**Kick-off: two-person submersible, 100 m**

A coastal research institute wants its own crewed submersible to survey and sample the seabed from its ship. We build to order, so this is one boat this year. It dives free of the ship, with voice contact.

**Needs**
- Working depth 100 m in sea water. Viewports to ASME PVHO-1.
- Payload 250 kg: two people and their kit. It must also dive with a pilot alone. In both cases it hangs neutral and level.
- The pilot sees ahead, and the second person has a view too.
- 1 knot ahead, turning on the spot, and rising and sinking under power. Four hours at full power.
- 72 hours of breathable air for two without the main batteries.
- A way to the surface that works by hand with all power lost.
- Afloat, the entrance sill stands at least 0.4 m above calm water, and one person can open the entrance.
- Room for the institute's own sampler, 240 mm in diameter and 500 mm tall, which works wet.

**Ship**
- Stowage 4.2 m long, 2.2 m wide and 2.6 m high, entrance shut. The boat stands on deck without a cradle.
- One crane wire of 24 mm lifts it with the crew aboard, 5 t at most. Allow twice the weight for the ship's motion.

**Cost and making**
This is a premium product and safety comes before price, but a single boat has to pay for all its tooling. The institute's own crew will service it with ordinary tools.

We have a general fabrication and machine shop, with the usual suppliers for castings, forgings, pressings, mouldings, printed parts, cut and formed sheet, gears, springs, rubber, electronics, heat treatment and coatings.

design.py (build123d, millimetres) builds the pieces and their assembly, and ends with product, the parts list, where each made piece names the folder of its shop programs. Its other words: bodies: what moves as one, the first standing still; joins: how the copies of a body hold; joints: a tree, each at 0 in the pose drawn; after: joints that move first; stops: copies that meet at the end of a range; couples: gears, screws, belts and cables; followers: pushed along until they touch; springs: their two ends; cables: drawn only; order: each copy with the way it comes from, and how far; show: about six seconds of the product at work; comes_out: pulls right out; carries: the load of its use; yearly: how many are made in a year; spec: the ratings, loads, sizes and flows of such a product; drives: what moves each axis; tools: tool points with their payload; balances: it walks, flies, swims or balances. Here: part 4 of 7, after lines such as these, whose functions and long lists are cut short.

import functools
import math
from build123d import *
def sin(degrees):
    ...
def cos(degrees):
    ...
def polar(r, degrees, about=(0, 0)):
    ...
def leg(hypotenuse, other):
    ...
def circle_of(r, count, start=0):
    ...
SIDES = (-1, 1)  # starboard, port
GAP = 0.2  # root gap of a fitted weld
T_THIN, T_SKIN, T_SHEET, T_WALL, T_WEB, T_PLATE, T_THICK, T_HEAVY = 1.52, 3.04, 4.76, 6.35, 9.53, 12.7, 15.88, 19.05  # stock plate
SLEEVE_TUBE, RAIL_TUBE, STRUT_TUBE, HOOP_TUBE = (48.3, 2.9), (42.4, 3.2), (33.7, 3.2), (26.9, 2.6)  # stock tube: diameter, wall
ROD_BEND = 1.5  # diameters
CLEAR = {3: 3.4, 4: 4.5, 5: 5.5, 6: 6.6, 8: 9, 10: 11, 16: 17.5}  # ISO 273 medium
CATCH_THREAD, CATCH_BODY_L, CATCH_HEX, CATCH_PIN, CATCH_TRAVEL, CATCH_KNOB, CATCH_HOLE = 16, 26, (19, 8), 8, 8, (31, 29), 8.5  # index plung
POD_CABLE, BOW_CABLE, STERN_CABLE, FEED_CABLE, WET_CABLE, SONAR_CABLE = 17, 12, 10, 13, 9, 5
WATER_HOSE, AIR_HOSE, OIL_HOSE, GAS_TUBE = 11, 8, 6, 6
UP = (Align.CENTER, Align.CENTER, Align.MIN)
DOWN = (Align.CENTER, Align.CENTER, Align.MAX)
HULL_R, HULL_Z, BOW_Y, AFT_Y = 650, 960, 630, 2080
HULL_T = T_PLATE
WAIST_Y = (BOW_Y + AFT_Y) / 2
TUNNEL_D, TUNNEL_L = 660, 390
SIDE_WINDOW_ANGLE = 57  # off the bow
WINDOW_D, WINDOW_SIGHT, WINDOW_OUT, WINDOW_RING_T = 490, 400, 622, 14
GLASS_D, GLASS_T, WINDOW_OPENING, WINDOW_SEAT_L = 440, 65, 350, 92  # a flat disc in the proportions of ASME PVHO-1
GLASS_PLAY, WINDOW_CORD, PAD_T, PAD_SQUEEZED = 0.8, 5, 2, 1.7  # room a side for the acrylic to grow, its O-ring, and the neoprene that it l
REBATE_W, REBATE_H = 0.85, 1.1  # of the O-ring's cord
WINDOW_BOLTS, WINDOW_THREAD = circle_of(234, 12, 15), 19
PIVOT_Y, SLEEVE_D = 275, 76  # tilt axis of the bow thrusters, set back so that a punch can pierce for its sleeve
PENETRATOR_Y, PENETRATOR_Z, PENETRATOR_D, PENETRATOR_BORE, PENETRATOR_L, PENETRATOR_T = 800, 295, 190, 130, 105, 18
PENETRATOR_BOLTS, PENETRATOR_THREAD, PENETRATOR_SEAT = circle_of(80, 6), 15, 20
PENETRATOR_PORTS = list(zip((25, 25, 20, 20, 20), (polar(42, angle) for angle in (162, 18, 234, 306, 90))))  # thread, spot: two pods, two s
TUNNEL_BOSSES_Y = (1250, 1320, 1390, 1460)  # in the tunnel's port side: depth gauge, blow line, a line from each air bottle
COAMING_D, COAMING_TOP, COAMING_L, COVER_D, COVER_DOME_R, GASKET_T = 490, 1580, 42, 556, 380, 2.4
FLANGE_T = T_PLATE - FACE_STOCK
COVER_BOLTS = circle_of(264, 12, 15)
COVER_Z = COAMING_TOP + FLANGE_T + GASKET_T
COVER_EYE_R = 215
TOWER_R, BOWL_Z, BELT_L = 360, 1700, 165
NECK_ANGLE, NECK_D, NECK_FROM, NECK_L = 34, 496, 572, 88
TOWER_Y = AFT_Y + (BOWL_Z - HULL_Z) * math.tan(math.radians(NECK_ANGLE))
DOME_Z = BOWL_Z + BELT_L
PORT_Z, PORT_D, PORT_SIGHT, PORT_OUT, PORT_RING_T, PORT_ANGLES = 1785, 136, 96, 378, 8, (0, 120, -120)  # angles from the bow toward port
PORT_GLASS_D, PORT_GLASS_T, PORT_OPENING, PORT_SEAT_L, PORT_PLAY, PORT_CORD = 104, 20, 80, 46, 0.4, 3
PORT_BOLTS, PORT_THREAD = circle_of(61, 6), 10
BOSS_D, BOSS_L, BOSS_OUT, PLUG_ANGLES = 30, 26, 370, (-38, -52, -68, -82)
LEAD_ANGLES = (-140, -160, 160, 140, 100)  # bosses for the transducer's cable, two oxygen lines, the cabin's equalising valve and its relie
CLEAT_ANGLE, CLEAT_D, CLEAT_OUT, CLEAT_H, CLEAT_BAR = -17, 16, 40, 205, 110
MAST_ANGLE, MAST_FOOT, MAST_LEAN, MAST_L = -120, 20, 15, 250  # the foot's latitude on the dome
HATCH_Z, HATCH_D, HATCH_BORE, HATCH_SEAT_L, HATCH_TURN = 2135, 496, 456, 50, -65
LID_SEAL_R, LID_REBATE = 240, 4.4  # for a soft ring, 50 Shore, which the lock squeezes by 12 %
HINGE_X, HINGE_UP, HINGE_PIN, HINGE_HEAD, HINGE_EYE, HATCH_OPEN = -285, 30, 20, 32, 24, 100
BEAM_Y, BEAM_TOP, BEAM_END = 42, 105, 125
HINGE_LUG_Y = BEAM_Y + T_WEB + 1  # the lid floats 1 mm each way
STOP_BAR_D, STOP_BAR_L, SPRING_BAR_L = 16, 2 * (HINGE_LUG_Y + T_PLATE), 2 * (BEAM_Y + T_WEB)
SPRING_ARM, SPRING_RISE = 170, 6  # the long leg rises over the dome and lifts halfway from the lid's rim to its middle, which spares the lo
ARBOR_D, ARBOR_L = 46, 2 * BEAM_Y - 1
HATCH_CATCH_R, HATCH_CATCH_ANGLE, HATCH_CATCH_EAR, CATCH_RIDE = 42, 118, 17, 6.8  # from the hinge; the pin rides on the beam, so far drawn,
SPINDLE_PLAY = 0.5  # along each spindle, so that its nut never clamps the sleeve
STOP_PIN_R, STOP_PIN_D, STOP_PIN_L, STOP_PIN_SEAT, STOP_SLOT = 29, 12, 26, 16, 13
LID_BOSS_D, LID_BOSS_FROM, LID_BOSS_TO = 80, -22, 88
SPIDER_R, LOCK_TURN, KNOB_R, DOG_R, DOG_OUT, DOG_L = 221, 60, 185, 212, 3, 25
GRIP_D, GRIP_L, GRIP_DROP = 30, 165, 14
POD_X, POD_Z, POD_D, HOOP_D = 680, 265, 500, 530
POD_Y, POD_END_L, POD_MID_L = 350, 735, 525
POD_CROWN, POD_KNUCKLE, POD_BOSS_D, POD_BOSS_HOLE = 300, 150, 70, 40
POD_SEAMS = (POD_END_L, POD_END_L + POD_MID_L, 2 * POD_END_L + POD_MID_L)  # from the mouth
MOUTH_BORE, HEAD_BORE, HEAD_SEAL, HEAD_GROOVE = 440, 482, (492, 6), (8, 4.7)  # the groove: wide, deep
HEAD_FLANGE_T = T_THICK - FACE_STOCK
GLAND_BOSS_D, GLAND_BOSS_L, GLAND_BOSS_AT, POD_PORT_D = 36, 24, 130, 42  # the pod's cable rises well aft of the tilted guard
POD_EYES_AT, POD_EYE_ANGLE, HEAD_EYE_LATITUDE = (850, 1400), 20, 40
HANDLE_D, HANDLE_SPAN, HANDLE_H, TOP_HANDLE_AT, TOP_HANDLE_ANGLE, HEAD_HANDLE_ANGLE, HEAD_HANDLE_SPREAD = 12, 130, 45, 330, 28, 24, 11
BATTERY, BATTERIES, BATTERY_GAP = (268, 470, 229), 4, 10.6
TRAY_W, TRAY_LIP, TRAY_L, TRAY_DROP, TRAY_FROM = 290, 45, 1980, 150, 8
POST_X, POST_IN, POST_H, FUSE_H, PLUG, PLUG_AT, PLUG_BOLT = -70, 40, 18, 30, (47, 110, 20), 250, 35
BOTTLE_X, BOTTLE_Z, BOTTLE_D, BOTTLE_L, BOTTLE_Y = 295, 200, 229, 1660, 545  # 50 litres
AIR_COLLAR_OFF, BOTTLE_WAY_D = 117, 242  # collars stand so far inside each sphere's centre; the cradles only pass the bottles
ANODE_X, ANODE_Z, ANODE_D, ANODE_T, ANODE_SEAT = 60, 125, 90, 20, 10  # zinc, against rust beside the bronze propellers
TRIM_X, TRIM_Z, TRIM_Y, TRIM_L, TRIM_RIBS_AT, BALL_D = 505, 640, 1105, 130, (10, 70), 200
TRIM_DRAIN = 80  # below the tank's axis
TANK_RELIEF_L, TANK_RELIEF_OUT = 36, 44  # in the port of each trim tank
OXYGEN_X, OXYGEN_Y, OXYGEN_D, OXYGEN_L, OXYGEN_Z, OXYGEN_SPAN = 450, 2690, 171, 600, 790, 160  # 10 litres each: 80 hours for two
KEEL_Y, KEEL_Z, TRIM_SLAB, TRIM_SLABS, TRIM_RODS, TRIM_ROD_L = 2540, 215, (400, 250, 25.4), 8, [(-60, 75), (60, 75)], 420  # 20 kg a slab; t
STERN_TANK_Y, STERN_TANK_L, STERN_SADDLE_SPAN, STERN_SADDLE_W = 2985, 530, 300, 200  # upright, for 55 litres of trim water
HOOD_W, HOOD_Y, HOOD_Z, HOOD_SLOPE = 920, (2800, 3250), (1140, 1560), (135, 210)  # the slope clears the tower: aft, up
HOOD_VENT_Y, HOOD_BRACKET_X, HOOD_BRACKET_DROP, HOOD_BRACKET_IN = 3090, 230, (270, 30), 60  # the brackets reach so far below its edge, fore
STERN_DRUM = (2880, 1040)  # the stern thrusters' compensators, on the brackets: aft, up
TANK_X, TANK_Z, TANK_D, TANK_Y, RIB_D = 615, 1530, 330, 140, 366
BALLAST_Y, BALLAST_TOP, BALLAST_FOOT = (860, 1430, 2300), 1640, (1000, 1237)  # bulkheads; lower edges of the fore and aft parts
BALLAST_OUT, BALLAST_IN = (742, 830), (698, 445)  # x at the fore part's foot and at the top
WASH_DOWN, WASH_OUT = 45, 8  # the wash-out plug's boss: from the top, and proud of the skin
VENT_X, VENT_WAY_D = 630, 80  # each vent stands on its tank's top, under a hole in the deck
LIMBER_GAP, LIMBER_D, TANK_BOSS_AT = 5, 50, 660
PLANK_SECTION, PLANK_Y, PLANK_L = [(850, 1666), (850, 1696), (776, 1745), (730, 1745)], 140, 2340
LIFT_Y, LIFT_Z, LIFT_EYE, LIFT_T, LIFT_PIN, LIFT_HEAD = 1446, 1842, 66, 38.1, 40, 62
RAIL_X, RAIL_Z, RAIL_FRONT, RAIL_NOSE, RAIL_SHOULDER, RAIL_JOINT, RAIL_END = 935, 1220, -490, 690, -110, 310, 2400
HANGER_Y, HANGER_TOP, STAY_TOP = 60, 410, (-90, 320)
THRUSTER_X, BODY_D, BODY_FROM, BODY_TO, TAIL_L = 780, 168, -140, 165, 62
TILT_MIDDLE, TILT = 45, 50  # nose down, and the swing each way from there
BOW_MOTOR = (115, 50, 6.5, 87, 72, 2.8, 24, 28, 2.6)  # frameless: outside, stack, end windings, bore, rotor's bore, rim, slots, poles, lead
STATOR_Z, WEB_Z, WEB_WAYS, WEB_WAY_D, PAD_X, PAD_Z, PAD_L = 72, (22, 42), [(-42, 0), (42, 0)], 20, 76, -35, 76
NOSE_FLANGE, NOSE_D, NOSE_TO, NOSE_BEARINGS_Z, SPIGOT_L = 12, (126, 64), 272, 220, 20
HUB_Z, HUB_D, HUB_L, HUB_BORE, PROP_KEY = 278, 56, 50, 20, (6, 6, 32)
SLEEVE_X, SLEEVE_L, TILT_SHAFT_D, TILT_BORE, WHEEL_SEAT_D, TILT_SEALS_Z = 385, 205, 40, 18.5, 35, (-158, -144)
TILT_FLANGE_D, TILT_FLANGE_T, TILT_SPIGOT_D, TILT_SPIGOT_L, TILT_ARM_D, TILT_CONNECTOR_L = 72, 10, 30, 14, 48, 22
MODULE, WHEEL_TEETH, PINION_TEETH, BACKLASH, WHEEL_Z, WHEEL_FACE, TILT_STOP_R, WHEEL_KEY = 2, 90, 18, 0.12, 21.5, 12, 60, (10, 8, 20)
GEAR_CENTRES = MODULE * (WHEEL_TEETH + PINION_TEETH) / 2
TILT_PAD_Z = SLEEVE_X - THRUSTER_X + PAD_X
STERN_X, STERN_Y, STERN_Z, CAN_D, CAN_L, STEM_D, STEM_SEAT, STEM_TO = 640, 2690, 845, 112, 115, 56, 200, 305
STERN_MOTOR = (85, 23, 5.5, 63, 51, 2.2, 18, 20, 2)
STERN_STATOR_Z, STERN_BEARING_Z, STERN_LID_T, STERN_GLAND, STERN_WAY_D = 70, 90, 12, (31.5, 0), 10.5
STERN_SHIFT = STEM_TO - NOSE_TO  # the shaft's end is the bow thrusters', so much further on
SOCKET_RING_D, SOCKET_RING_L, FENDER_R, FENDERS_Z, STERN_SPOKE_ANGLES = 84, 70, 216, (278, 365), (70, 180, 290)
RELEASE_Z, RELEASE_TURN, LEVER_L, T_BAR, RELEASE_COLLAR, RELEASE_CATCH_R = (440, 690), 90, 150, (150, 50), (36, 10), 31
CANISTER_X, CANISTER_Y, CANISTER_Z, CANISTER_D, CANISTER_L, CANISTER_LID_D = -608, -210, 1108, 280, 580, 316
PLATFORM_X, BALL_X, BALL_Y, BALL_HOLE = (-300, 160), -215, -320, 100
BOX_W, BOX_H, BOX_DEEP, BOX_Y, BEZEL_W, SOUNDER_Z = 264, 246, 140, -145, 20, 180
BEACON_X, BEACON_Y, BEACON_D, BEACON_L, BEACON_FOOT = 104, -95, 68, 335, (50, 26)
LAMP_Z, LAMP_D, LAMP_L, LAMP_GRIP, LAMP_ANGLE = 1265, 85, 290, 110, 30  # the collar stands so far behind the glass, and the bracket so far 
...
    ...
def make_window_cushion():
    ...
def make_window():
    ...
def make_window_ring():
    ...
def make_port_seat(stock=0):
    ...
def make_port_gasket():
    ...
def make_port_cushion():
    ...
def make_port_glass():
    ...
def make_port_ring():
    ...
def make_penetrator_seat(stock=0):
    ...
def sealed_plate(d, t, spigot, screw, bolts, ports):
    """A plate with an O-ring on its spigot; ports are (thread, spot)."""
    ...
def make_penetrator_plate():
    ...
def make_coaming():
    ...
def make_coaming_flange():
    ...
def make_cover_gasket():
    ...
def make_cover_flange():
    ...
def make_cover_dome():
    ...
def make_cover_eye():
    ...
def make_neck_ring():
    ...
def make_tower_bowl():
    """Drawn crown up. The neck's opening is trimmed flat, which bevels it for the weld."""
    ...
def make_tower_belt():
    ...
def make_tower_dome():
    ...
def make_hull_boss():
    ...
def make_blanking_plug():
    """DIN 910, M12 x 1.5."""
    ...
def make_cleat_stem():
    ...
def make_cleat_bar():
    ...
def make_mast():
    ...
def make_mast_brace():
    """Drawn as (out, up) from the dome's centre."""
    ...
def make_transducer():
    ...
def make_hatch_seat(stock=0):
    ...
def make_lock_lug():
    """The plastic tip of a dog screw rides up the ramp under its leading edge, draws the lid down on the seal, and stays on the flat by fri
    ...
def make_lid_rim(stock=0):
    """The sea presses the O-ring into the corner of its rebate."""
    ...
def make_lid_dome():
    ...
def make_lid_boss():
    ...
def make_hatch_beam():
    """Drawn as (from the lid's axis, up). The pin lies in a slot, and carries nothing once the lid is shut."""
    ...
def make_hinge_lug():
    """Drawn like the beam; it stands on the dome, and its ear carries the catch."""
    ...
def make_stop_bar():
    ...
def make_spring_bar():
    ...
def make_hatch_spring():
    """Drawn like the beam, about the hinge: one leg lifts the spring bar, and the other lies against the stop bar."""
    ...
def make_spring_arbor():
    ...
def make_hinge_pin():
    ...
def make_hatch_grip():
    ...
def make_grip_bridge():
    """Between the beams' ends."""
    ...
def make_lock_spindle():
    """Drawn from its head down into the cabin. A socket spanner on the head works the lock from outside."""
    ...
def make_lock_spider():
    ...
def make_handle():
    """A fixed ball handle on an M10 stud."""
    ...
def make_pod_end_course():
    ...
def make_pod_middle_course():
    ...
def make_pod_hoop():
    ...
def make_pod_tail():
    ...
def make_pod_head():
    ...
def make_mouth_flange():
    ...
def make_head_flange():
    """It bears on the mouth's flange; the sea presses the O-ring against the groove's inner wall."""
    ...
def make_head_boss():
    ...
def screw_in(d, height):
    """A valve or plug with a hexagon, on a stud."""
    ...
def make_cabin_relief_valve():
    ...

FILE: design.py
def make_lamp_collar():
    """It swivels on one screw, which clamps its foot to the bracket."""
    with BuildPart() as piece:
        add(collar(LAMP_D, LAMP_FOOT[1], LAMP_FOOT[0]))
        tap(8, LAMP_THREAD, LAMP_FOOT_THREAD)
    return piece.part


def make_lamp_bracket():
    """Drawn in plan, from the sphere's axis."""
    (root, wide), (tip, narrow) = LAMP_BRACKET_ROOT, LAMP_BRACKET_TIP
    with BuildPart() as bracket:
        with BuildSketch():
            add(outline((root, -wide / 2), (tip, -narrow / 2, 25), (tip, narrow / 2, 25), (root, wide / 2)))
            Circle(sphere_cut(HULL_Z, LAMP_BRACKET_Z, T_WEB), mode=Mode.SUBTRACT)
        extrude(amount=T_WEB)
        through(CLEAR[8], *((r, 0) for r in LAMP_PIVOTS))
    return bracket.part


def make_rack_side():
    """Drawn as (aft, up); its tail meets the fore cradle."""
    (low, high), cradle = RACK_Z, BOW_Y - T_PLATE / 2
    with BuildPart() as side:
        extrude(outline((20, low, 20), (RACK_Y + 20, low, 10), (300, 330, 40), (cradle, 330), (cradle, 372), (RACK_Y + 20, high, 10), (60, high, 40), (STAY_TOP[0] - 30, STAY_TOP[1] + 25, 20),
                        (STAY_TOP[0] - 30, STAY_TOP[1] - 60, 20), (20, 240, 40)), T_WEB)
    return side.part


def make_rack_back():
    low, high = RACK_Z
    with BuildPart() as back:
        with BuildSketch():
            with Locations((0, (low + high) / 2)):
                Rectangle(2 * RACK_X, high - low)
        extrude(amount=T_WALL)
        through(RACK_WAY_D, *((s * x, z) for s in SIDES for x, z in RACK_WAYS))  # for cables and hoses
    return back.part


def make_junction_tube():
    return tube(JUNCTION_TUBE, JUNCTION_X[1] - JUNCTION_X[0])

def make_junction_flange():
    spigot = JUNCTION_TUBE[0] / 2 - JUNCTION_TUBE[1] - GAP
    with BuildPart() as flange:
        revolve(half_section((JUNCTION_BORE / 2, -6), (spigot, -6, -1), (spigot, 0), (JUNCTION_FLANGE_D / 2, 0, -1), (JUNCTION_FLANGE_D / 2, JUNCTION_FLANGE_T, -0.5), (JUNCTION_BORE / 2, JUNCTION_FLANGE_T, -1.5)), Axis.Z)
        through(6, *JUNCTION_BOLTS)
    return flange.part


def make_junction_cap():
    return sealed_plate(JUNCTION_FLANGE_D, JUNCTION_CAP_T, JUNCTION_BORE, 6, JUNCTION_BOLTS, JUNCTION_PORTS)


def make_junction_bracket():
    r, reach = JUNCTION_TUBE[0] / 2, RACK_Y - JUNCTION_Y
    with BuildPart() as bracket:
        with BuildSketch():
            Circle(r + 15)
            Rectangle(reach, 120, align=(Align.MIN, Align.CENTER))
            Circle(r + GAP, mode=Mode.SUBTRACT)
        extrude(amount=T_PLATE)
    return bracket.part


def make_trim_pump():
    """Motor toward +z, pump head toward -z."""
    r, length, (head, head_length) = PUMP_D / 2, PUMP_X[1] - PUMP_X[0], PUMP_HEAD
    with BuildPart() as pump:
        revolve(half_section((0, -head_length), (head / 2 - 10, -head_length, -4), (head / 2 - 10, -190), (head / 2, -190), (head / 2, -150), (head / 2 - 14, -150), (head / 2 - 14, -40),
                             (head / 2, -40), (head / 2, 0), (r + 6, 0, -2), (r + 6, 18, -2), (r, 18), (r, length, 14), (0, length)), Axis.Z)
        with BuildSketch():
            with PolarLocations(r - 10, 8):
                RegularPolygon(8, 6)
        extrude(amount=-9)
    return pump.part


def make_pump_collar():
    return collar(PUMP_D, RACK_Y - PUMP_Y, 70)


def make_water_filter():
    r, length = FILTER_D / 2, FILTER_X[1] - FILTER_X[0]
    with BuildPart() as bowl:
        revolve(half_section((0, 0), (r, 0, -3), (r, 45), (r - 14, length, 14), (0, length)), Axis.Z)
    return bowl.part


def make_filter_collar():
    return collar(FILTER_D, math.hypot(BOW_Y - FILTER_Y, HULL_Z - FILTER_Z), 56, sphere_cut(0, FILTER_COLLAR_X, T_PLATE))


def make_manifold_plate():
    """Drawn as (aft, up)."""
    front, back = MANIFOLD_Y - MANIFOLD[1] / 2, MANIFOLD_Y + MANIFOLD[1] / 2
    with BuildPart() as plate:
        extrude(outline((-40, 365, 10), (110, 365, 10), (60, DRUM_Z + 40, 30), (back, DRUM_Z + 90, 30), (back, MANIFOLD_Z + MANIFOLD[2], 10), (front, MANIFOLD_Z + MANIFOLD[2], 10),
                        (front, DRUM_Z + 70, 30), (-60, DRUM_Z - 20, 30)), T_WEB)
        through(CLEAR[10], *((MANIFOLD_Y, z) for z in MANIFOLD_BOLTS_Z))
        through(16, (DRUM_Y, DRUM_Z))
    return plate.part


def make_manifold():
    """Two banks of four valves; the mounting face is x = 0."""
    wide, deep, high = MANIFOLD
    with BuildPart() as block:
        Box(wide, deep, high, align=(Align.MIN, Align.CENTER, Align.MIN))
        with BuildSketch(Plane((wide / 2, -deep / 2, high / 2), x_dir=(1, 0, 0), z_dir=(0, -1, 0))):
            with GridLocations(wide / 2, high / 4, 2, 4):
                RectangleRounded(wide / 2 - 24, high / 4 - 16, 6)
        extrude(amount=12)
        with BuildSketch(Plane((wide / 2, -deep / 2, high / 2), x_dir=(1, 0, 0), z_dir=(0, -1, 0))):
            with GridLocations(wide / 2, high / 4, 2, 4):
                Circle(11)
        extrude(amount=22)
        bore(10, 20, *(aim((0, 0, z - MANIFOLD_Z), (-1, 0, 0)) for z in MANIFOLD_BOLTS_Z))
        bore(12, 12, *(aim((x, deep / 2, z), (0, 1, 0)) for x, z in SENDERS_AT))
    return block.part


def make_tank_sender():
    """The pressure of the air that the water has squeezed gives a tank's level."""
    return screw_in(12, SENDER_L)


def make_compensator():
    """An oil drum with a level rod."""
    r = DRUM_D / 2
    with BuildPart() as drum:
        revolve(half_section((0, -12), (8, -12), (8, 0), (r, 0, -2), (r, DRUM_L - 4, -1), (r - 6, DRUM_L - 4), (r - 6, DRUM_L, -3), (0, DRUM_L)), Axis.Z)
        with Locations(radial(Pos(), r - 5, 0, DRUM_L - 16)):
            Cylinder(7, 115, align=UP)
    return drum.part


# ---- Cabin ----

def make_floor_bearer():
    """Drawn as (port, up) about the sphere's centre."""
    r, top = leg(HULL_R - HULL_T, FLOOR_BEARER_Y + T_PLATE) - GAP / 2, FLOOR_Z - HULL_Z
    with BuildPart() as bearer:
        with BuildSketch():
            Circle(r)
            with Locations((0, top)):
                Rectangle(2 * leg(r, top) - 20, r, align=(Align.CENTER, Align.MAX), mode=Mode.INTERSECT)
            with Locations((0, -r)):
                Circle(25, mode=Mode.SUBTRACT)  # limber hole
        extrude(amount=T_PLATE)
        tap(6, 12, *(aim((x, top, T_PLATE / 2), (0, 1, 0)) for x in FLOOR_SCREWS_X))
    return bearer.part


def floor_board(left, right, threads=()):
    """A strip of the round floor, screwed to both bearers, so that the bilge can be opened."""
    with BuildPart() as board:
        with BuildSketch():
            Circle(FLOOR_R)
            with Locations(((left + right) / 2, 0)):
                Rectangle(right - left - BOARD_SEAM, 2 * HULL_R, mode=Mode.INTERSECT)
        extrude(amount=T_WALL)
        through(CLEAR[6], *((x, y) for x, y in FLOOR_SCREWS if left < x < right))
        if threads:
            through(6, *threads)
    return board.part


def make_side_board():
    return floor_board(-HULL_R, FLOOR_SEAMS[0], UNIT_SCREWS["locker"])


def make_seat_board():
    return floor_board(*FLOOR_SEAMS)


def make_bow_floor():
    with BuildPart() as floor:
        add(floor_board(FLOOR_SEAMS[1], HULL_R, BOW_FLOOR_THREADS))
        with BuildSketch(Plane.XY.shift_origin((RISER_X, CABINET_Y - BOW_Y + CABLE_SLOT_AT[1], 0))):
            RectangleRounded(*CABLE_SLOT, 10)
        extrude(amount=T_WALL, mode=Mode.SUBTRACT)
    return floor.part


def make_aft_floor():
    return floor_board(FLOOR_SEAMS[1], HULL_R, AFT_FLOOR_THREADS)


def make_valve_shelf():
    """Drawn in plan, from the sphere's centre."""
    with BuildPart() as shelf:
        with BuildSketch():
            with Locations((SHELF_FROM, 0)):
                RectangleRounded(HULL_R, SHELF_L, 20, align=(Align.MIN, Align.CENTER))
            Circle(HULL_R - HULL_T - GAP / 2, mode=Mode.INTERSECT)
        extrude(amount=T_SKIN)
        through(CONTROL_NECK + 0.5, *SHELF_UNITS)
    return shelf.part


def make_rung():
    """Drawn about the sphere's centre."""
    return bent((RUNG_D, 0), RUNG_PATH, ROD_BEND * RUNG_D)


def make_stool():
    with BuildPart() as stool:
        extrude(folded(STOOL_SECTION, T_SKIN), STOOL[1])
    return stool.part


def make_chest_rest():
    with BuildPart() as rest:
        extrude(folded(CHEST_REST_SECTION, T_SKIN), CHEST_REST[1])
    return rest.part


def make_lever_stand():
    with BuildPart() as stand:
        extrude(folded(STOOL_SECTION, T_SKIN), STAND_L)
        bore(CONTROL_NECK + 0.5, T_SKIN, *(aim((x, STOOL[2], STAND_L / 2), (0, 1, 0)) for x in STAND_UNITS_X))
    return stand.part


def foam_pad(wide, long):
    with BuildPart() as pad:
        with BuildSketch():
            RectangleRounded(wide, long, 40)
        extrude(amount=CUSHION_T)
    return pad.part


def make_cushion():
    return foam_pad(STOOL[0] - 16, STOOL[1] - 4)


def make_chest_pad():
    return foam_pad(CHEST_REST[0] - 16, CHEST_REST[1] - 4)


def make_knee_pad():
    return foam_pad(*KNEE_PAD)


def chassis_wall(y, z, turn=0):
    """A spot on the back wall; the chassis is drawn as (port, up) and runs forward along z."""
    return aim((CABINET_DEEP - T_SKIN, z, CABINET_L - y), (-1, 0, 0), (0, 0, 1)) * Rot(0, 0, turn)


def chassis_top(x, y):
    return aim((x, CABINET_H, CABINET_L - y), (0, 1, 0), (1, 0, 0))


def chassis_threads():
    return [*(chassis_wall(*p) * Pos(0, s * MODULE_BOLT) for p in MODULES_AT for s in SIDES), *(chassis_wall(*BOARD_AT) * Pos(*p) for p in BOARD_BOLTS),
            *(aim((0, z, CABINET_L - y), (-1, 0, 0)) for z, y in COVER_SCREWS_AT)]


def make_cabinet_chassis():
    with BuildPart() as chassis:
        extrude(folded(CHASSIS_SECTION, T_SKIN), CABINET_L)
        bore(CONTROL_NECK + 0.5, T_SKIN, *(chassis_top(*p) for p in CONTROLS_AT.values()))
        bore(3, T_SKIN, *chassis_threads())
        bore(CLEAR[6], T_SKIN, *(aim((x, T_SKIN, CABINET_L - y), (0, 1, 0)) for x, y in CABINET_FEET))
        with BuildSketch(Plane((CABLE_SLOT_AT[0], 0, CABINET_L - CABLE_SLOT_AT[1]), x_dir=(1, 0, 0), z_dir=(0, 1, 0))):
            RectangleRounded(*CABLE_SLOT, 10)
        extrude(amount=T_SKIN, mode=Mode.SUBTRACT)
    return chassis.part


def make_cabinet_end():
    """Drawn as (port, up)."""
    with BuildPart() as end:
        with BuildSketch():
            RectangleRounded(CABINET_DEEP, CABINET_H, bend_radius(T_SKIN) + T_SKIN, align=Align.MIN)
        extrude(amount=T_THIN)
        through(CABINET_WAY_D, (CABLE_SLOT_AT[0], CABINET_H / 2))  # for cables and air
    return end.part


def make_cabinet_cover():
    """Drawn as (aft, up); no cable passes it."""
    with BuildPart() as cover:
        with BuildSketch():
            with Locations((CABINET_L / 2, CABINET_H / 2)):
                RectangleRounded(CABINET_L, CABINET_H - 16, 5)
        extrude(amount=T_THIN)
        through(CLEAR[3], *((y, z) for z, y in COVER_SCREWS_AT))
    return cover.part


def make_slot_guard():
    """Keeps the cables off the edges of the slot."""
    wide, long = CABLE_SLOT
    with BuildPart() as guard:
        with BuildSketch():
            RectangleRounded(wide + 24, long + 24, 16)
            RectangleRounded(wide - 8, long - 8, 8, mode=Mode.SUBTRACT)
        extrude(amount=3)
    return guard.part


def module(wide, high, fins=0):
    """A unit on a base plate with two screw holes."""
    with BuildPart() as piece:
        Box(wide, 2 * MODULE_BOLT + 14, 3, align=UP)
        Box(wide, 2 * MODULE_BOLT - 16, high, align=UP)
        if fins:
            with Locations((0, 15, high)), GridLocations(wide / fins, 0, fins, 1):
                Box(wide / fins / 2, 70, 10, align=DOWN, mode=Mode.SUBTRACT)
        with Locations((0, 16 - MODULE_BOLT, high)):
            Box(wide - 16, 12, 8, align=UP)  # terminals
        through(CLEAR[3], (0, -MODULE_BOLT), (0, MODULE_BOLT))
    return piece.part


def make_motor_drive():
    return module(*DRIVE, fins=8)


def make_contactor():
    return module(*CONTACTOR)


def make_converter():
    return module(*CONVERTER, fins=6)


def make_fuse_block():
    return module(*FUSES)


def make_control_board():
    with BuildPart() as board:
        with BuildSketch():
            RectangleRounded(*BOARD[:2], BOARD_CORNER)
        extrude(amount=BOARD[2])
        through(3.2, *BOARD_BOLTS)
    return board.part


def make_standoff():
    with BuildPart() as standoff:
        with BuildSketch():
            RegularPolygon(2.75, 6, major_radius=False)
        extrude(amount=STANDOFF_H)
        Cylinder(1.5, 6, align=DOWN)
        bore(3, 7, (0, 0, STANDOFF_H))
    return standoff.part


def control(*head):
    """A panel unit: its head above z = 0, its threaded neck and terminals below."""
    with BuildPart() as piece:
        revolve(half_section((0, -40), (9, -40), (9, -14), (CONTROL_NECK / 2, -14), (CONTROL_NECK / 2, 0), *head), Axis.Z)
    return piece.part


def make_thrust_lever():
    return control((24, 0), (24, 6), (7, 30), (5, 60), (12, 66), Via((14, 80)), (0, 94))


def make_stop_button():
    return control((15, 0), (15, 12), (10, 12), (10, 22), (20, 22), (20, 34, 6), (0, 34))


def make_main_switch():
    with BuildPart() as switch:
        add(control((32, 0), (32, 26, -3), (14, 26), (14, 34), (0, 34)))
        with Locations((0, 0, 34)):
            Box(14, 56, 16, align=UP)
    return switch.part


def make_depth_gauge():
    return control((40, 0), (40, 32, -2), (35, 32), (35, 28), (0, 28))


def make_cabin_monitor():
    return control((36, 0), (36, 40, -3), (0, 40))


def make_outboard_breaker():
    with BuildPart() as breaker:
        add(control((20, 0), (20, 20, -2), (0, 20)))
        with Locations((0, 0, 20)):
            Box(10, 26, 14, align=UP)
    return breaker.part


def make_compass():
    """A gyro, for no needle finds north inside a steel hull."""
    return control((36, 0), (36, 18), (30, 18), Via((21, 39)), (0, 48))


def make_dive_panel():
    """Works the vents, the trim pump and the lamps, and shows the echo sounder and the water in each trim tank."""
    with BuildPart() as screen:
        add(control((20, 0), (20, 4), (0, 4)))
        with BuildSketch():
            RectangleRounded(81, 98, 6)
        extrude(amount=16)
    return screen.part


def make_blow_valve():
    with BuildPart() as valve:
        add(control((18, 0), (18, 34, -3), (6, 34), (6, 44), (0, 44)))
        with Locations((0, 20, 44)):
            Box(16, 80, 10, align=UP)
    return valve.part


def make_reducer():
    """Its gauge, on the inlet side, shows what is left in one bottle."""
    return control((20, 0), (20, 30), (8, 30), (8, 36), (32, 36), (32, 62, -2), (28, 62), (28, 59), (0, 59))


def floor_unit(bolt, *body):
    with BuildPart() as piece:
        with BuildSketch():
            SlotCenterToCenter(2 * bolt, 30, rotation=90)
        extrude(amount=4)
        revolve(half_section((0, 0), *body), Axis.Z)
        through(CLEAR[6], (0, -bolt), (0, bolt))
    return piece.part


def make_scrubber():
    r = SCRUBBER_D / 2
    return floor_unit(SCRUBBER_BOLT, (r, 0), (r, SCRUBBER_H - 70, -6), (55, SCRUBBER_H - 70), (55, SCRUBBER_H, 8), (0, SCRUBBER_H))


def make_telephone():
    wide, _, high = TELEPHONE_BOX
    with BuildPart() as telephone:
        add(floor_unit(TELEPHONE_BOLT, (20, 0), (20, high + 14, -2), (0, high + 14)))
        Box(*TELEPHONE_BOX, align=UP)
        with Locations((-wide / 2, 0, high / 2)):
            Box(50, 45, high - 20)  # handset
    return telephone.part


def make_extinguisher():
    return floor_unit(EXTINGUISHER_BOLT, (52, 0), (52, 270, 35), (15, 290), (15, 335, 4), (0, 335))


def floor_box(size):
    with BuildPart() as box:
        add(floor_unit(LOCKER_BOLT, (20, 0), (20, size[2] + 6, -2), (0, size[2] + 6)))
        with BuildSketch():
            RectangleRounded(*size[:2], 10)
        extrude(amount=size[2])
    return box.part


def make_absorbent_locker():
    """10 kg of lithium hydroxide for the scrubber: with its own fill, 80 hours for two."""
    return floor_box(ABSORBENT_BOX)


def make_reserve_battery():
    return floor_box(RESERVE_BOX)


# ---- Where things sit ----

def at(places, piece):
    return [place * piece for place in places]


def on(place, z=0, x=0, y=0, turn=0):
    return place * Pos(x, y, z) * Rot(0, 0, turn)


def under(place, z=0, x=0, y=0, turn=0):
    """The same spot, facing the other way."""
    return on(place, z, x, y, turn) * Rot(180, 0, 0)


def radial(place, r, angle, z):
    """Facing outward from the axis of place, with x along that axis."""
    return place * aim((*polar(r, angle), z), (*polar(1, angle), 0), (0, 0, 1))


def athwart(y, t, side=1, x=0, z=0, turn=0):
    """For a piece drawn as (outboard, up), which then fills y to y + t."""
    return aim((side * x, y + t * (side > 0), z), (0, -side, 0), (side, 0, 0)) * Rot(0, 0, turn)


def lengthwise(x, t, side=1, y=0, z=0, turn=0):
    """For a piece drawn as (aft, up), which then fills x to x + t outboard."""
    return aim((x if side > 0 else -x - t, y, z), (1, 0, 0), (0, 1, 0)) * Rot(0, 0, turn)


def aftward(x, y, z):
    """z points aft and x up."""
    return aim((x, y, z), (0, 1, 0), (0, 0, 1))


def forward(x, y, z):
    """z points forward and x up."""
    return aim((x, y, z), (0, -1, 0), (0, 0, 1))


def coped(start, end, across, size, other):
    """For a strut that leaves the axis of another tube at start; that tube runs along across."""
    way = (Vector(end) - Vector(start)).normalized()
    return aim(Vector(start) + way * cope_back(size, other), way, Vector(across).cross(way))

BOW, STERN = (0, BOW_Y, HULL_Z), (0, AFT_Y, HULL_Z)
WINDOW_WAYS = [(0, -1, 0), *((s * sin(SIDE_WINDOW_ANGLE), -cos(SIDE_WINDOW_ANGLE), 0) for s in SIDES)]
WINDOWS = [on(aim(centre, along, (0, 0, 1)), WINDOW_OUT) for centre, along in zip((BOW, STERN, STERN), WINDOW_WAYS)]
PENETRATOR = aim((0, PENETRATOR_Y, PENETRATOR_Z), (0, 0, -1), (1, 0, 0))
COVER = Pos(0, BOW_Y, COVER_Z)
COVER_CROWN = on(COVER, FLANGE_T + COVER_ARCS[0][1][1])
COVER_EYES = [COVER_CROWN * Rot(0, 0, turn) * Rot(0, 90 - latitude(COVER_DOME_R, COVER_EYE_R), 0) * Pos(0, T_WEB / 2, COVER_DOME_R) * Rot(90, 0, 0) for turn in (-90, -20)]
NECK = on(aim(STERN, (0, sin(NECK_ANGLE), cos(NECK_ANGLE)), (1, 0, 0)), NECK_FROM)
TOWER = Pos(0, TOWER_Y, 0) * Rot(0, 0, -90)  # x points forward
PORTS = [radial(TOWER, PORT_OUT, angle, PORT_Z) for angle in PORT_ANGLES]
BOSSES = [radial(TOWER, BOSS_OUT, angle, PORT_Z) for angle in PLUG_ANGLES + LEAD_ANGLES]
SONAR_BOSS, OXYGEN_BOSSES, RELIEF_BOSS = BOSSES[len(PLUG_ANGLES)], BOSSES[-4:-2], BOSSES[-1]
TUNNEL_BOSSES = [aim((TUNNEL_D / 2 + BOSS_OUT - TOWER_R, y, HULL_Z), (1, 0, 0), (0, 0, 1)) for y in TUNNEL_BOSSES_Y]
HULL_VALVES = [under(b, -BOSS_L, turn=180) for b in BOSSES[-4:] + TUNNEL_BOSSES]  # their outlets point down
HULL_CONNECTORS = [on(PENETRATOR, PENETRATOR_T, *spot) for _, spot in PENETRATOR_PORTS]
CLEAT = on(TOWER, PORT_Z, turn=CLEAT_ANGLE)
MAST_PLANE = on(TOWER, DOME_Z, turn=MAST_ANGLE)
MAST = MAST_PLANE * Rot(0, -MAST_FOOT, 0) * Pos(MAST_ROOT, 0, 0) * Rot(0, MAST_FOOT + MAST_LEAN, 0)
HATCH = Pos(0, TOWER_Y, HATCH_Z) * Rot(0, 0, HATCH_TURN)  # x points away from the hinge
HINGE = HATCH * forward(HINGE_X, STOP_BAR_L / 2 + 0.5, HINGE_UP)
GRIP = HATCH * Pos(BEAM_END - 18, 0, BEAM_TOP - 14) * Rot(0, 90 + GRIP_DROP, 0)
SPIDER = on(HATCH, LID_BOSS_FROM - SPINDLE_PLAY - T_PLATE)
HATCH_CATCH = HATCH * aftward(HATCH_CATCH_AT[0], HINGE_LUG_Y + CATCH_BODY_L + 0.3, HATCH_CATCH_AT[1])
SPRING = HATCH * athwart(-SPRING_L / 2, SPRING_L, 1, HINGE_X, HINGE_UP, SPRING_RISE)

PODS = [aftward(s * POD_X, POD_Y, POD_Z) for s in SIDES]
MOUTHS = [under(p, -FLANGE_T) for p in PODS]  # on the flange's face, looking forward
HEADS = [on(m, HEAD_FLANGE_T) for m in MOUTHS]
POD_COURSES = [place for p in PODS for place in (p, under(p, POD_SEAMS[2]))]
POD_BOSSES = [radial(c, POD_D / 2 + 12, angle, z) for c in POD_COURSES for _, angle, z in POD_HOLES]  # each pod's: cable, purge, charging, relief
TRAYS = [p * aim((-TRAY_DROP, 0, TRAY_FROM), (0, 0, 1), (0, -1, 0)) for p in PODS]
TRAY_FLOORS = [t * aim((0, T_SHEET, 0), (0, 1, 0), (-1, 0, 0)) for t in TRAYS]  # z up, y aft
CELLS = [on(f, 0, 0, HOLD_DOWNS_AT[0] + (k + 0.5) * BATTERY_STEP) for f in TRAY_FLOORS for k in range(BATTERIES)]
PLUGS = [on(f, BATTERY[2] + T_WALL, 0, PLUG_AT) for f in TRAY_FLOORS]
POD_HANDLES = [radial(p, POD_D / 2, s * TOP_HANDLE_ANGLE, TOP_HANDLE_AT) for s, p in zip(SIDES, PODS)]
HEAD_HANDLES = [on(h, CROWN_AT[1]) * Rot(s * HEAD_HANDLE_ANGLE, 0, 0) for s, h in zip(SIDES, HEADS)]
POD_EYES = [radial(p, POD_D / 2, -s * POD_EYE_ANGLE, z) for s, p in zip(SIDES, PODS) for z in POD_EYES_AT]
HEAD_EYES = [on(h, turn=turn) * Pos(KNUCKLE_AT[0], 0, 0) * Rot(0, 90 - HEAD_EYE_LATITUDE, 0) * Pos(0, 0, POD_KNUCKLE) * Rot(0, 0, 90) for s, h in zip(SIDES, HEADS) for turn in (0, -90 * s)]
ANODES = [aftward(s * ANODE_X, y + T_PLATE / 2, ANODE_Z) for y in (BOW_Y, AFT_Y) for s in SIDES]
AIR_COLLARS = [athwart(y, T_PLATE, s, BOTTLE_X, BOTTLE_Z, math.degrees(math.atan2(BOTTLE_Z - HULL_Z, BOTTLE_X)) - 90)
               for s in SIDES for y in (BOW_Y + AIR_COLLAR_OFF, AFT_Y - AIR_COLLAR_OFF - T_PLATE)]
OXYGEN_COLLARS = [Pos(s * OXYGEN_X, OXYGEN_Y, HULL_Z + z) * Rot(0, 0, -s * math.degrees(math.atan2(OXYGEN_X, OXYGEN_Y - AFT_Y)))
                  for s in SIDES for z in (-OXYGEN_SPAN / 2 - T_PLATE, OXYGEN_SPAN / 2)]
OXYGEN_SEATS = [on(c, OXYGEN_SEAT_Z - HULL_Z + OXYGEN_SPAN / 2) for c in OXYGEN_COLLARS[::2]]
OXYGEN_BOTTLES = [aim((s * OXYGEN_X, OXYGEN_Y, OXYGEN_Z + OXYGEN_L), (0, 0, -1), (-s, 0, 0)) for s in SIDES]
TANK_ANGLE = math.degrees(math.atan2(TANK_Z - HULL_Z, TANK_X))
WASH_PORTS = [aim((s * WASH_AT[0], VENT_Y, WASH_AT[1]), (s * cos(SKIN_LEAN), 0, -sin(SKIN_LEAN)), (0, 1, 0)) * Pos(0, 0, WASH_OUT) for s in SIDES]
VENTS = [Pos(s * VENT_X, VENT_Y, BALLAST_TOP + VENT_UP) for s in SIDES]
TANKS = [on(aftward(s * TANK_X, TANK_Y, TANK_Z), turn=180) for s in SIDES]  # x points down
TANK_BOSSES = [radial(t, TANK_D / 2 + 20, 0, TANK_BOSS_AT) for t in TANKS]
STERN_TANK = Pos(0, STERN_TANK_Y, HULL_Z - STERN_TANK_L / 2) * Rot(0, 0, 90)
STERN_TANK_BOSS = under(STERN_TANK, -TANK_D / 2 - GLAND_BOSS_L + T_SHEET + 2)
TANK_PORTS = [aftward(s * TRIM_X, TRIM_Y + TRIM_L + T_THICK, TRIM_Z - TRIM_DRAIN) for s in SIDES] + TANK_BOSSES + [STERN_TANK_BOSS]
TANK_UNIONS = [on(port, TANK_RELIEF_L) for port in TANK_PORTS]
HOOD_VENT = Pos(0, HOOD_VENT_Y, HOOD_Z[1] + VENT_UP)
STERN_DRUMS = [aim((s * (HOOD_BRACKET_X + T_WEB), *STERN_DRUM), (s, 0, 0), (0, 1, 0)) for s in SIDES]
TRIM_STACK = T_PLATE / 2 + TRIM_SLABS / 2 * TRIM_SLAB[2]  # each side
TRIM_NUTS = [aim((s * TRIM_STACK, KEEL_Y + y, KEEL_Z + z), (s, 0, 0), (0, 1, 0)) for s in SIDES for y, z in TRIM_RODS]
LINERS = [[aim((s * BALLAST_IN[1], BALLAST_Y[k] + T_SHEET + BALLAST_L[k] / 2, BALLAST_TOP - T_SKIN), (s * cos(LINER_LEAN), 0, sin(LINER_LEAN)), (s * sin(LINER_LEAN), 0, -cos(LINER_LEAN)))
           for s in SIDES] for k in (0, 1)]
LIFT = aim((-LIFT_GRIP / 2, LIFT_Y, LIFT_Z), (1, 0, 0), (0, 1, 0))
TIE_Y = BALLAST_Y[2] + T_SHEET + STRUT_TUBE[0] / 2


def on_skin(s, y, z):
    """On a ballast tank's outer side, with x aft."""
    return aim((s * ballast_edge(BALLAST_OUT, z)[0], y, z), (s * cos(SKIN_LEAN), 0, -sin(SKIN_LEAN)), (0, 1, 0))


def on_plank(s, y):
    x, z = ((a + b) / 2 for a, b in zip(*PLANK_SECTION[1:3]))
    return aim((s * x, y, z), (s * sin(PLANK_SLOPE), 0, cos(PLANK_SLOPE)), (0, 1, 0))


def off_rail(s, y, x, z):
    return coped((s * RAIL_X, y, RAIL_Z), (s * x, y, z), (0, s, 0), STRUT_TUBE, RAIL_TUBE[0])

THRUSTERS = [aim((s * THRUSTER_X, PIVOT_Y + PAD_Z, HULL_Z), (0, -1, 0), (-s, 0, 0)) for s in SIDES]
TILTS = [aim((s * SLEEVE_X, PIVOT_Y, HULL_Z), (-s, 0, 0), (0, 1, 0)) for s in SIDES]
TILT_CONNECTORS = [under(t, TILT_PAD_Z - TILT_SPIGOT_L) for t in TILTS]
GEAR_MOTORS = [on(t, 0, GEAR_CENTRES) for t in TILTS]
WHEELS = [on(t, turn=s * TILT_MIDDLE) for s, t in zip(SIDES, TILTS)]
PINIONS = [on(m, turn=(180 - s * TILT_MIDDLE * WHEEL_TEETH) / PINION_TEETH - s * 720 / PINION_TEETH) for s, m in zip(SIDES, GEAR_MOTORS)]
STERNS = [aim((s * STERN_X, STERN_Y, STERN_Z), (0, 0, -1), (0, -1, 0)) for s in SIDES]  # x points forward
STERN_LIDS = [under(s) for s in STERNS]
SPIN = [on(t, turn=turn) for t, turn in zip(THRUSTERS, (5, 50))]

HUBS = [on(t, HUB_Z) for t in SPIN] + [on(s, HUB_Z + STERN_SHIFT) for s in STERNS]  # bow, then stern
BOW_STATORS = [under(t, STATOR_Z + BOW_MOTOR[1], turn=180 / BOW_MOTOR[6]) for t in THRUSTERS]
STERN_STATORS = [under(s, STERN_STATOR_Z, turn=180 + 180 / STERN_MOTOR[6]) for s in STERNS]
GUARD_FACE = BODY_TO + NOSE_FLANGE
STERN_ARM_Z = STERN_Z - STEM_SEAT - SOCKET_RING_L / 2 + 6
RELEASE = Pos(0, WAIST_Y, 0)
RELEASE_BAR = on(RELEASE, RELEASE_SHOULDERS[0] - T_WEB)
LEVER = on(RELEASE, RELEASE_SHOULDERS[1])
RELEASE_CATCH = on(LEVER, CATCH_BODY_L + 0.3, RELEASE_CATCH_R, turn=30)


def fin(place, angle, t):
    """For a plate drawn as (out, along the axis of place)."""
    return place * Rot(0, 0, angle) * Pos(0, t / 2, 0) * Rot(90, 0, 0)

CANISTER = Pos(CANISTER_X, CANISTER_Y, CANISTER_Z)
CANISTER_COLLAR = Pos(CANISTER_X, CANISTER_Y, RAIL_Z - T_PLATE / 2)
BALL_Z = RAIL_Z + leg(BALL_D / 2, BALL_HOLE / 2) + GAP / 2
BEACON = Pos(BEACON_X, BEACON_Y, RAIL_Z + BOX_H + BEACON_FOOT[1])
LAMP_BRACKETS = [aim((0, BOW_Y, LAMP_BRACKET_Z), (0, 0, 1), (s * cos(LAMP_ANGLE), -sin(LAMP_ANGLE), 0)) for s in SIDES]
LAMP_SWIVELS = [on(b, 0, r) for b, r in zip(LAMP_BRACKETS, LAMP_PIVOTS)]
LAMP_COLLARS = [on(aim(on(w, T_WEB + LAMP_FOOT[1]).position, (s * sin(toe), -cos(toe), 0), (cos(toe), s * sin(toe), 0)), -T_PLATE / 2) for s, w, toe in zip(SIDES, LAMP_SWIVELS, LAMP_TOE)]
LAMPS = [on(c, T_PLATE / 2 + LAMP_GRIP) for c in LAMP_COLLARS]
PUMP_COLLARS = [lengthwise(x, T_PLATE, 1, PUMP_Y, PUMP_Z, 90) for x in PUMP_COLLARS_X]
FILTER_COLLAR = lengthwise(FILTER_COLLAR_X, T_PLATE, 1, FILTER_Y, FILTER_Z, math.degrees(math.atan2(HULL_Z - FILTER_Z, BOW_Y - FILTER_Y)) + 90)
JUNCTION_ENDS = [aim((x, JUNCTION_Y, JUNCTION_Z), (s, 0, 0), (0, 0, 1)) for s, x in zip(SIDES, JUNCTION_X)]
JUNCTION_OUTLETS = [on(e, JUNCTION_FLANGE_T + JUNCTION_CAP_T, *p) for e in JUNCTION_ENDS for p in JUNCTION_GLANDS]
MANIFOLD_X = T_WEB - RACK_X
SENDERS = [aftward(MANIFOLD_X + x, MANIFOLD_Y + MANIFOLD[1] / 2, MANIFOLD_Z + z) for x, z in SENDERS_AT]
CHASSIS = Pos(CABINET_X, CABINET_Y, FLOOR_TOP) * athwart(0, CABINET_L)
MODULES = [CHASSIS * chassis_wall(*p) for p in MODULES_AT]
CONTROL_BOARD = CHASSIS * chassis_wall(*BOARD_AT)
CONTROLS = {kind: CHASSIS * chassis_top(*p) for kind, p in CONTROLS_AT.items()}
*THRUST_LEVERS, COMPASS = (Pos(STOOL_X + x, STAND_Y, FLOOR_TOP + STOOL[2]) for x in STAND_UNITS_X)
CABINET_MIDDLE = (CABINET_X + CABINET_DEEP / 2, CABINET_Y + CABINET_L / 2, FLOOR_TOP + CABINET_H / 2)
CABINET_ENDS_Y = (CABINET_Y - T_THIN, CABINET_Y + CABINET_L)
FLOORS = [Pos(0, y, FLOOR_Z) for y in (BOW_Y, AFT_Y)]
CHEST_PAD, KNEES, CUSHION = (Pos(STOOL_X, y, FLOOR_TOP + z) for y, z in ((CHEST_REST_Y, CHEST_REST[2]), (KNEE_PAD_Y, 0), (AFT_Y, STOOL[2])))
SHELVES = [Pos(*centre) * Rot(0, 0, angle) for centre, angle in zip((BOW, BOW, STERN), SHELF_ANGLES)]
GAUGE, BLOW_VALVE, *REDUCERS = (on(shelf, 0, *spot) for shelf in SHELVES for spot in SHELF_UNITS)  # two for air, then two for oxygen
RUNGS = [aim(STERN, (0, cos(angle), sin(angle)), (1, 0, 0)) for angle in RUNG_LATITUDES]
ABSORBENT, RESERVE = (on(floor, T_WALL, *LOCKER_AT) for floor in FLOORS)
SCRUBBER, EXTINGUISHER, TELEPHONE = (on(FLOORS[1], T_WALL, *spot) for spot in (SCRUBBER_AT, EXTINGUISHER_AT, TELEPHONE_AT))


def to_port(x, y, z):
    return aim((x, y, z), (1, 0, 0), (0, 0, 1))

if __name__ == "__main__":
    assembly = Compound(children=[
        aim(BOW, (0, -1, 0), (1, 0, 0)) * make_bow_front_panel(),  # Bow front panel-1
        *at([aim(BOW, (s, 0, 0), (0, 1, 0)) for s in SIDES], make_bow_side_panel()),  # Bow side panel
        aim(BOW, (0, 0, 1), (0, 1, 0)) * make_bow_top_panel(),  # Bow top panel-1
        aim(BOW, (0, 1, 0), (-1, 0, 0)) * make_bow_rear_panel(),  # Bow rear panel-1
        aim(BOW, (0, 0, -1), (0, 1, 0)) * make_bow_bottom_panel(),  # Bow bottom panel-1
        aim(STERN, (0, -1, 0), (1, 0, 0)) * make_aft_front_panel(),  # Aft front panel-1
        *at([aim(STERN, (s, 0, 0), (0, 1, 0)) for s in SIDES], make_aft_side_panel()),  # Aft side panel
        aim(STERN, (0, 0, 1), (0, 1, 0)) * make_aft_top_panel(),  # Aft top panel-1
        aim(STERN, (0, 1, 0), (-1, 0, 0)) * make_aft_rear_panel(),  # Aft rear panel-1
        aim(STERN, (0, 0, -1), (0, 1, 0)) * make_aft_bottom_panel(),  # Aft bottom panel-1
        on(aftward(0, WAIST_Y - TUNNEL_L / 2, HULL_Z), turn=90) * make_tunnel(),  # Tunnel-1
        *at(WINDOWS, make_window_seat()),  # Window seat
        *at([on(w, -GLASS_T - 2 * PAD_SQUEEZED) for w in WINDOWS], make_window_gasket()),  # Window gasket
        *at([on(w, -PAD_SQUEEZED) for w in WINDOWS], make_window()),  # Window
        *at([on(w, -PAD_T) for w in WINDOWS], make_window_cushion()),  # Window cushion
        *at([on(w, -PAD_SQUEEZED - (REBATE_H - 0.5) * WINDOW_CORD) for w in WINDOWS], o_ring(GLASS_D, WINDOW_CORD)),  # Window seal
        *at(WINDOWS, make_window_ring()),  # Window ring
        *at([on(w, WINDOW_RING_T, *p) for w in WINDOWS for p in WINDOW_BOLTS], cap_screw(8, 30)),  # Window screw
        PENETRATOR * make_penetrator_seat(),  # Penetrator seat-1
        PENETRATOR * make_penetrator_plate(),  # Penetrator plate-1
        on(PENETRATOR, -8) * o_ring(123, 4),  # Penetrator seal-1
        *at([on(PENETRATOR, PENETRATOR_T, *p) for p in PENETRATOR_BOLTS], cap_screw(8, 30)),  # Penetrator screw
        *at(HULL_CONNECTORS[:2], connector(25, PENETRATOR_WALL)),  # Power penetrator
        *at(HULL_CONNECTORS[2:4], connector(20, PENETRATOR_WALL)),  # Stern penetrator
        HULL_CONNECTORS[4] * connector(20, PENETRATOR_WALL),  # Feed penetrator-1
        Pos(0, BOW_Y, COAMING_TOP - COAMING_L) * make_coaming(),  # Coaming-1
        Pos(0, BOW_Y, COAMING_TOP) * make_coaming_flange(),  # Coaming flange-1
        on(COVER, -GASKET_T - 0.3) * make_cover_gasket(),  # Cover gasket-1
        COVER * make_cover_flange(),  # Cover flange-1
        on(COVER, FLANGE_T) * make_cover_dome(),  # Cover dome-1
        *at(COVER_EYES, make_cover_eye()),  # Cover eye
        *at([on(COVER, FLANGE_T, *p) for p in COVER_BOLTS], cap_screw(8, 25)),  # Cover screw
        NECK * make_neck_ring(),  # Neck ring-1
        under(TOWER, BOWL_Z - GAP / 2) * make_tower_bowl(),  # Tower bowl-1
        on(TOWER, BOWL_Z) * make_tower_belt(),  # Tower belt-1
        on(TOWER, DOME_Z) * make_tower_dome(),  # Tower dome-1
        *at(PORTS, make_port_seat()),  # Port seat
        *at([on(p, -PORT_GLASS_T - 2 * PAD_SQUEEZED) for p in PORTS], make_port_gasket()),  # Port gasket
        *at([on(p, -PAD_SQUEEZED) for p in PORTS], make_port_glass()),  # Port glass
        *at([on(p, -PAD_T) for p in PORTS], make_port_cushion()),  # Port cushion
        *at([on(p, -PAD_SQUEEZED - (REBATE_H - 0.5) * PORT_CORD) for p in PORTS], o_ring(PORT_GLASS_D, PORT_CORD)),  # Port seal
        *at(PORTS, make_port_ring()),  # Port ring
        *at([on(w, PORT_RING_T, *p) for w in PORTS for p in PORT_BOLTS], cap_screw(5, 16)),  # Port screw
        *at(BOSSES + TUNNEL_BOSSES, make_hull_boss()),  # Hull boss
        *at(HULL_VALVES, make_hull_valve()),  # Hull valve
        *at(BOSSES[:len(PLUG_ANGLES)], flat_ring(16, 12.2, 1.5)),  # Plug sealing ring
        *at([on(b, 1.5) for b in BOSSES[:len(PLUG_ANGLES)]], make_blanking_plug()),  # Blanking plug
        SONAR_BOSS * connector(12, BOSS_L + 4),  # Tower penetrator-1
        radial(MAST, STRUT_TUBE[0] / 2, 0, MAST_CABLE_Z) * gland(12, SONAR_CABLE),  # Tower gland-1
        *at(OXYGEN_BOSSES, union(12, GAS_TUBE)),  # Oxygen union
        RELIEF_BOSS * make_cabin_relief_valve(),  # Cabin relief valve-1
        TUNNEL_BOSSES[1] * union(12, AIR_HOSE),  # Blow union-1
        *at(TUNNEL_BOSSES[2:], union(12, GAS_TUBE)),  # Air union
        CLEAT * make_cleat_stem(),  # Cleat stem-1
        CLEAT * aftward(TOWER_R + CLEAT_OUT, -CLEAT_BAR / 2, CLEAT_H + CLEAT_D / 2) * make_cleat_bar(),  # Cleat bar-1
        MAST * make_mast(),  # Mast-1
        MAST_PLANE * athwart(-T_WALL / 2, T_WALL) * make_mast_brace(),  # Mast brace-1
        on(MAST, MAST_L) * make_transducer(),  # Transducer-1
        radial(MAST, 13.5 + 6, 0, MAST_SCREW_Z) * set_screw(4, 6),  # Mast screw-1
        HATCH * make_hatch_seat(),  # Hatch seat-1
        *at([on(SPIDER, T_PLATE + DOG_OUT, turn=120 * k) for k in range(3)], make_lock_lug()),  # Lock lug
        *at([HATCH * athwart(y, T_PLATE) for y in (-HINGE_LUG_Y - T_PLATE, HINGE_LUG_Y)], make_hinge_lug()),  # Hinge lug
        HATCH * aftward(STOP_BAR[0], -STOP_BAR_L / 2, STOP_BAR[1]) * make_stop_bar(),  # Stop bar-1
        HINGE * make_hinge_pin(),  # Hinge pin-1
        SPRING * make_hatch_spring(),  # Hatch spring-1
        HATCH * aftward(HINGE_X, -ARBOR_L / 2, HINGE_UP) * make_spring_arbor(),  # Spring arbor-1
        HATCH * aftward(SPRING_BAR[0], -SPRING_BAR_L / 2, SPRING_BAR[1]) * make_spring_bar(),  # Spring bar-1
        on(HINGE, STOP_BAR_L + 1) * washer(16),  # Hinge washer-1
        on(HINGE, STOP_BAR_L + 4) * lock_nut(16),  # Hinge nut-1
        HATCH * make_lid_rim(),  # Lid rim-1
        on(HATCH, LID_REBATE / 2) * o_ring(2 * LID_SEAL_R, 5),  # Hatch seal-1
        HATCH * make_lid_dome(),  # Lid dome-1
        HATCH * make_lid_boss(),  # Lid boss-1
        on(HATCH, LID_BOSS_FROM + STOP_PIN_SEAT - STOP_PIN_L, -STOP_PIN_R) * dowel(STOP_PIN_D, STOP_PIN_L),  # Lock stop pin-1
        *at([HATCH * athwart(y, T_WEB) for y in (-BEAM_Y - T_WEB, BEAM_Y)], make_hatch_beam()),  # Hatch beam
        on(GRIP, turn=90) * make_grip_bridge(),  # Grip bridge-1
        on(GRIP, T_WEB) * make_hatch_grip(),  # Hatch grip-1
        under(HATCH, LID_BOSS_TO) * make_lock_spindle(),  # Lock spindle-1
        *at([on(HATCH, LID_BOSS_TO - z) for z in (20, 35)], o_ring(20, 3)),  # Lock seal
        SPIDER * make_lock_spider(),  # Lock spider-1
        under(SPIDER) * washer(16),  # Lock washer-1
        under(SPIDER, -3) * lock_nut(16),  # Lock nut-1
        *at([under(SPIDER, T_PLATE + DOG_OUT - DOG_L, *p) for p in circle_of(DOG_R, 3)], set_screw(8, DOG_L)),  # Dog screw
        *at([under(SPIDER, 0, *p) for p in circle_of(DOG_R, 3)], nut(8, 13, 4)),  # Dog nut
        *at([HATCH_CATCH, RELEASE_CATCH], make_catch_body()),  # Catch body
        *at([on(HATCH_CATCH, CATCH_RIDE), RELEASE_CATCH], make_catch_pin()),  # Catch pin
        *at([on(c, T_PLATE - CATCH_BODY_L - 0.3) for c in (HATCH_CATCH, RELEASE_CATCH)], nut(CATCH_THREAD, 24, 8)),  # Catch nut
        *at([under(SPIDER, 0, *p) for p in circle_of(KNOB_R, 3)[1:]], make_handle()),  # Lock handle
        *at(POD_COURSES, make_pod_end_course()),  # Pod end course
        *at([on(p, POD_SEAMS[0]) for p in PODS], make_pod_middle_course()),  # Pod middle course
        *at([on(p, z - T_PLATE / 2) for p in PODS for z in POD_SEAMS], make_pod_hoop()),  # Pod hoop
        *at([on(p, POD_SEAMS[2]) for p in PODS], make_pod_tail()),  # Pod tail
        *at([on(p, -FLANGE_T) for p in PODS], make_mouth_flange()),  # Mouth flange
        *at([on(m, HEAD_GROOVE[1] / 2) for m in MOUTHS], o_ring(*HEAD_SEAL)),  # Head seal
        *at(MOUTHS, make_head_flange()),  # Head flange
        *at(HEADS, make_pod_head()),  # Pod head
        *at([on(h, POD_BOSS_Z) for h in HEADS], make_head_boss()),  # Head boss
        *at([on(h, POD_BOSS_Z + 12) for h in HEADS], flat_ring(22, 16.2, 1.5)),  # Head sealing ring
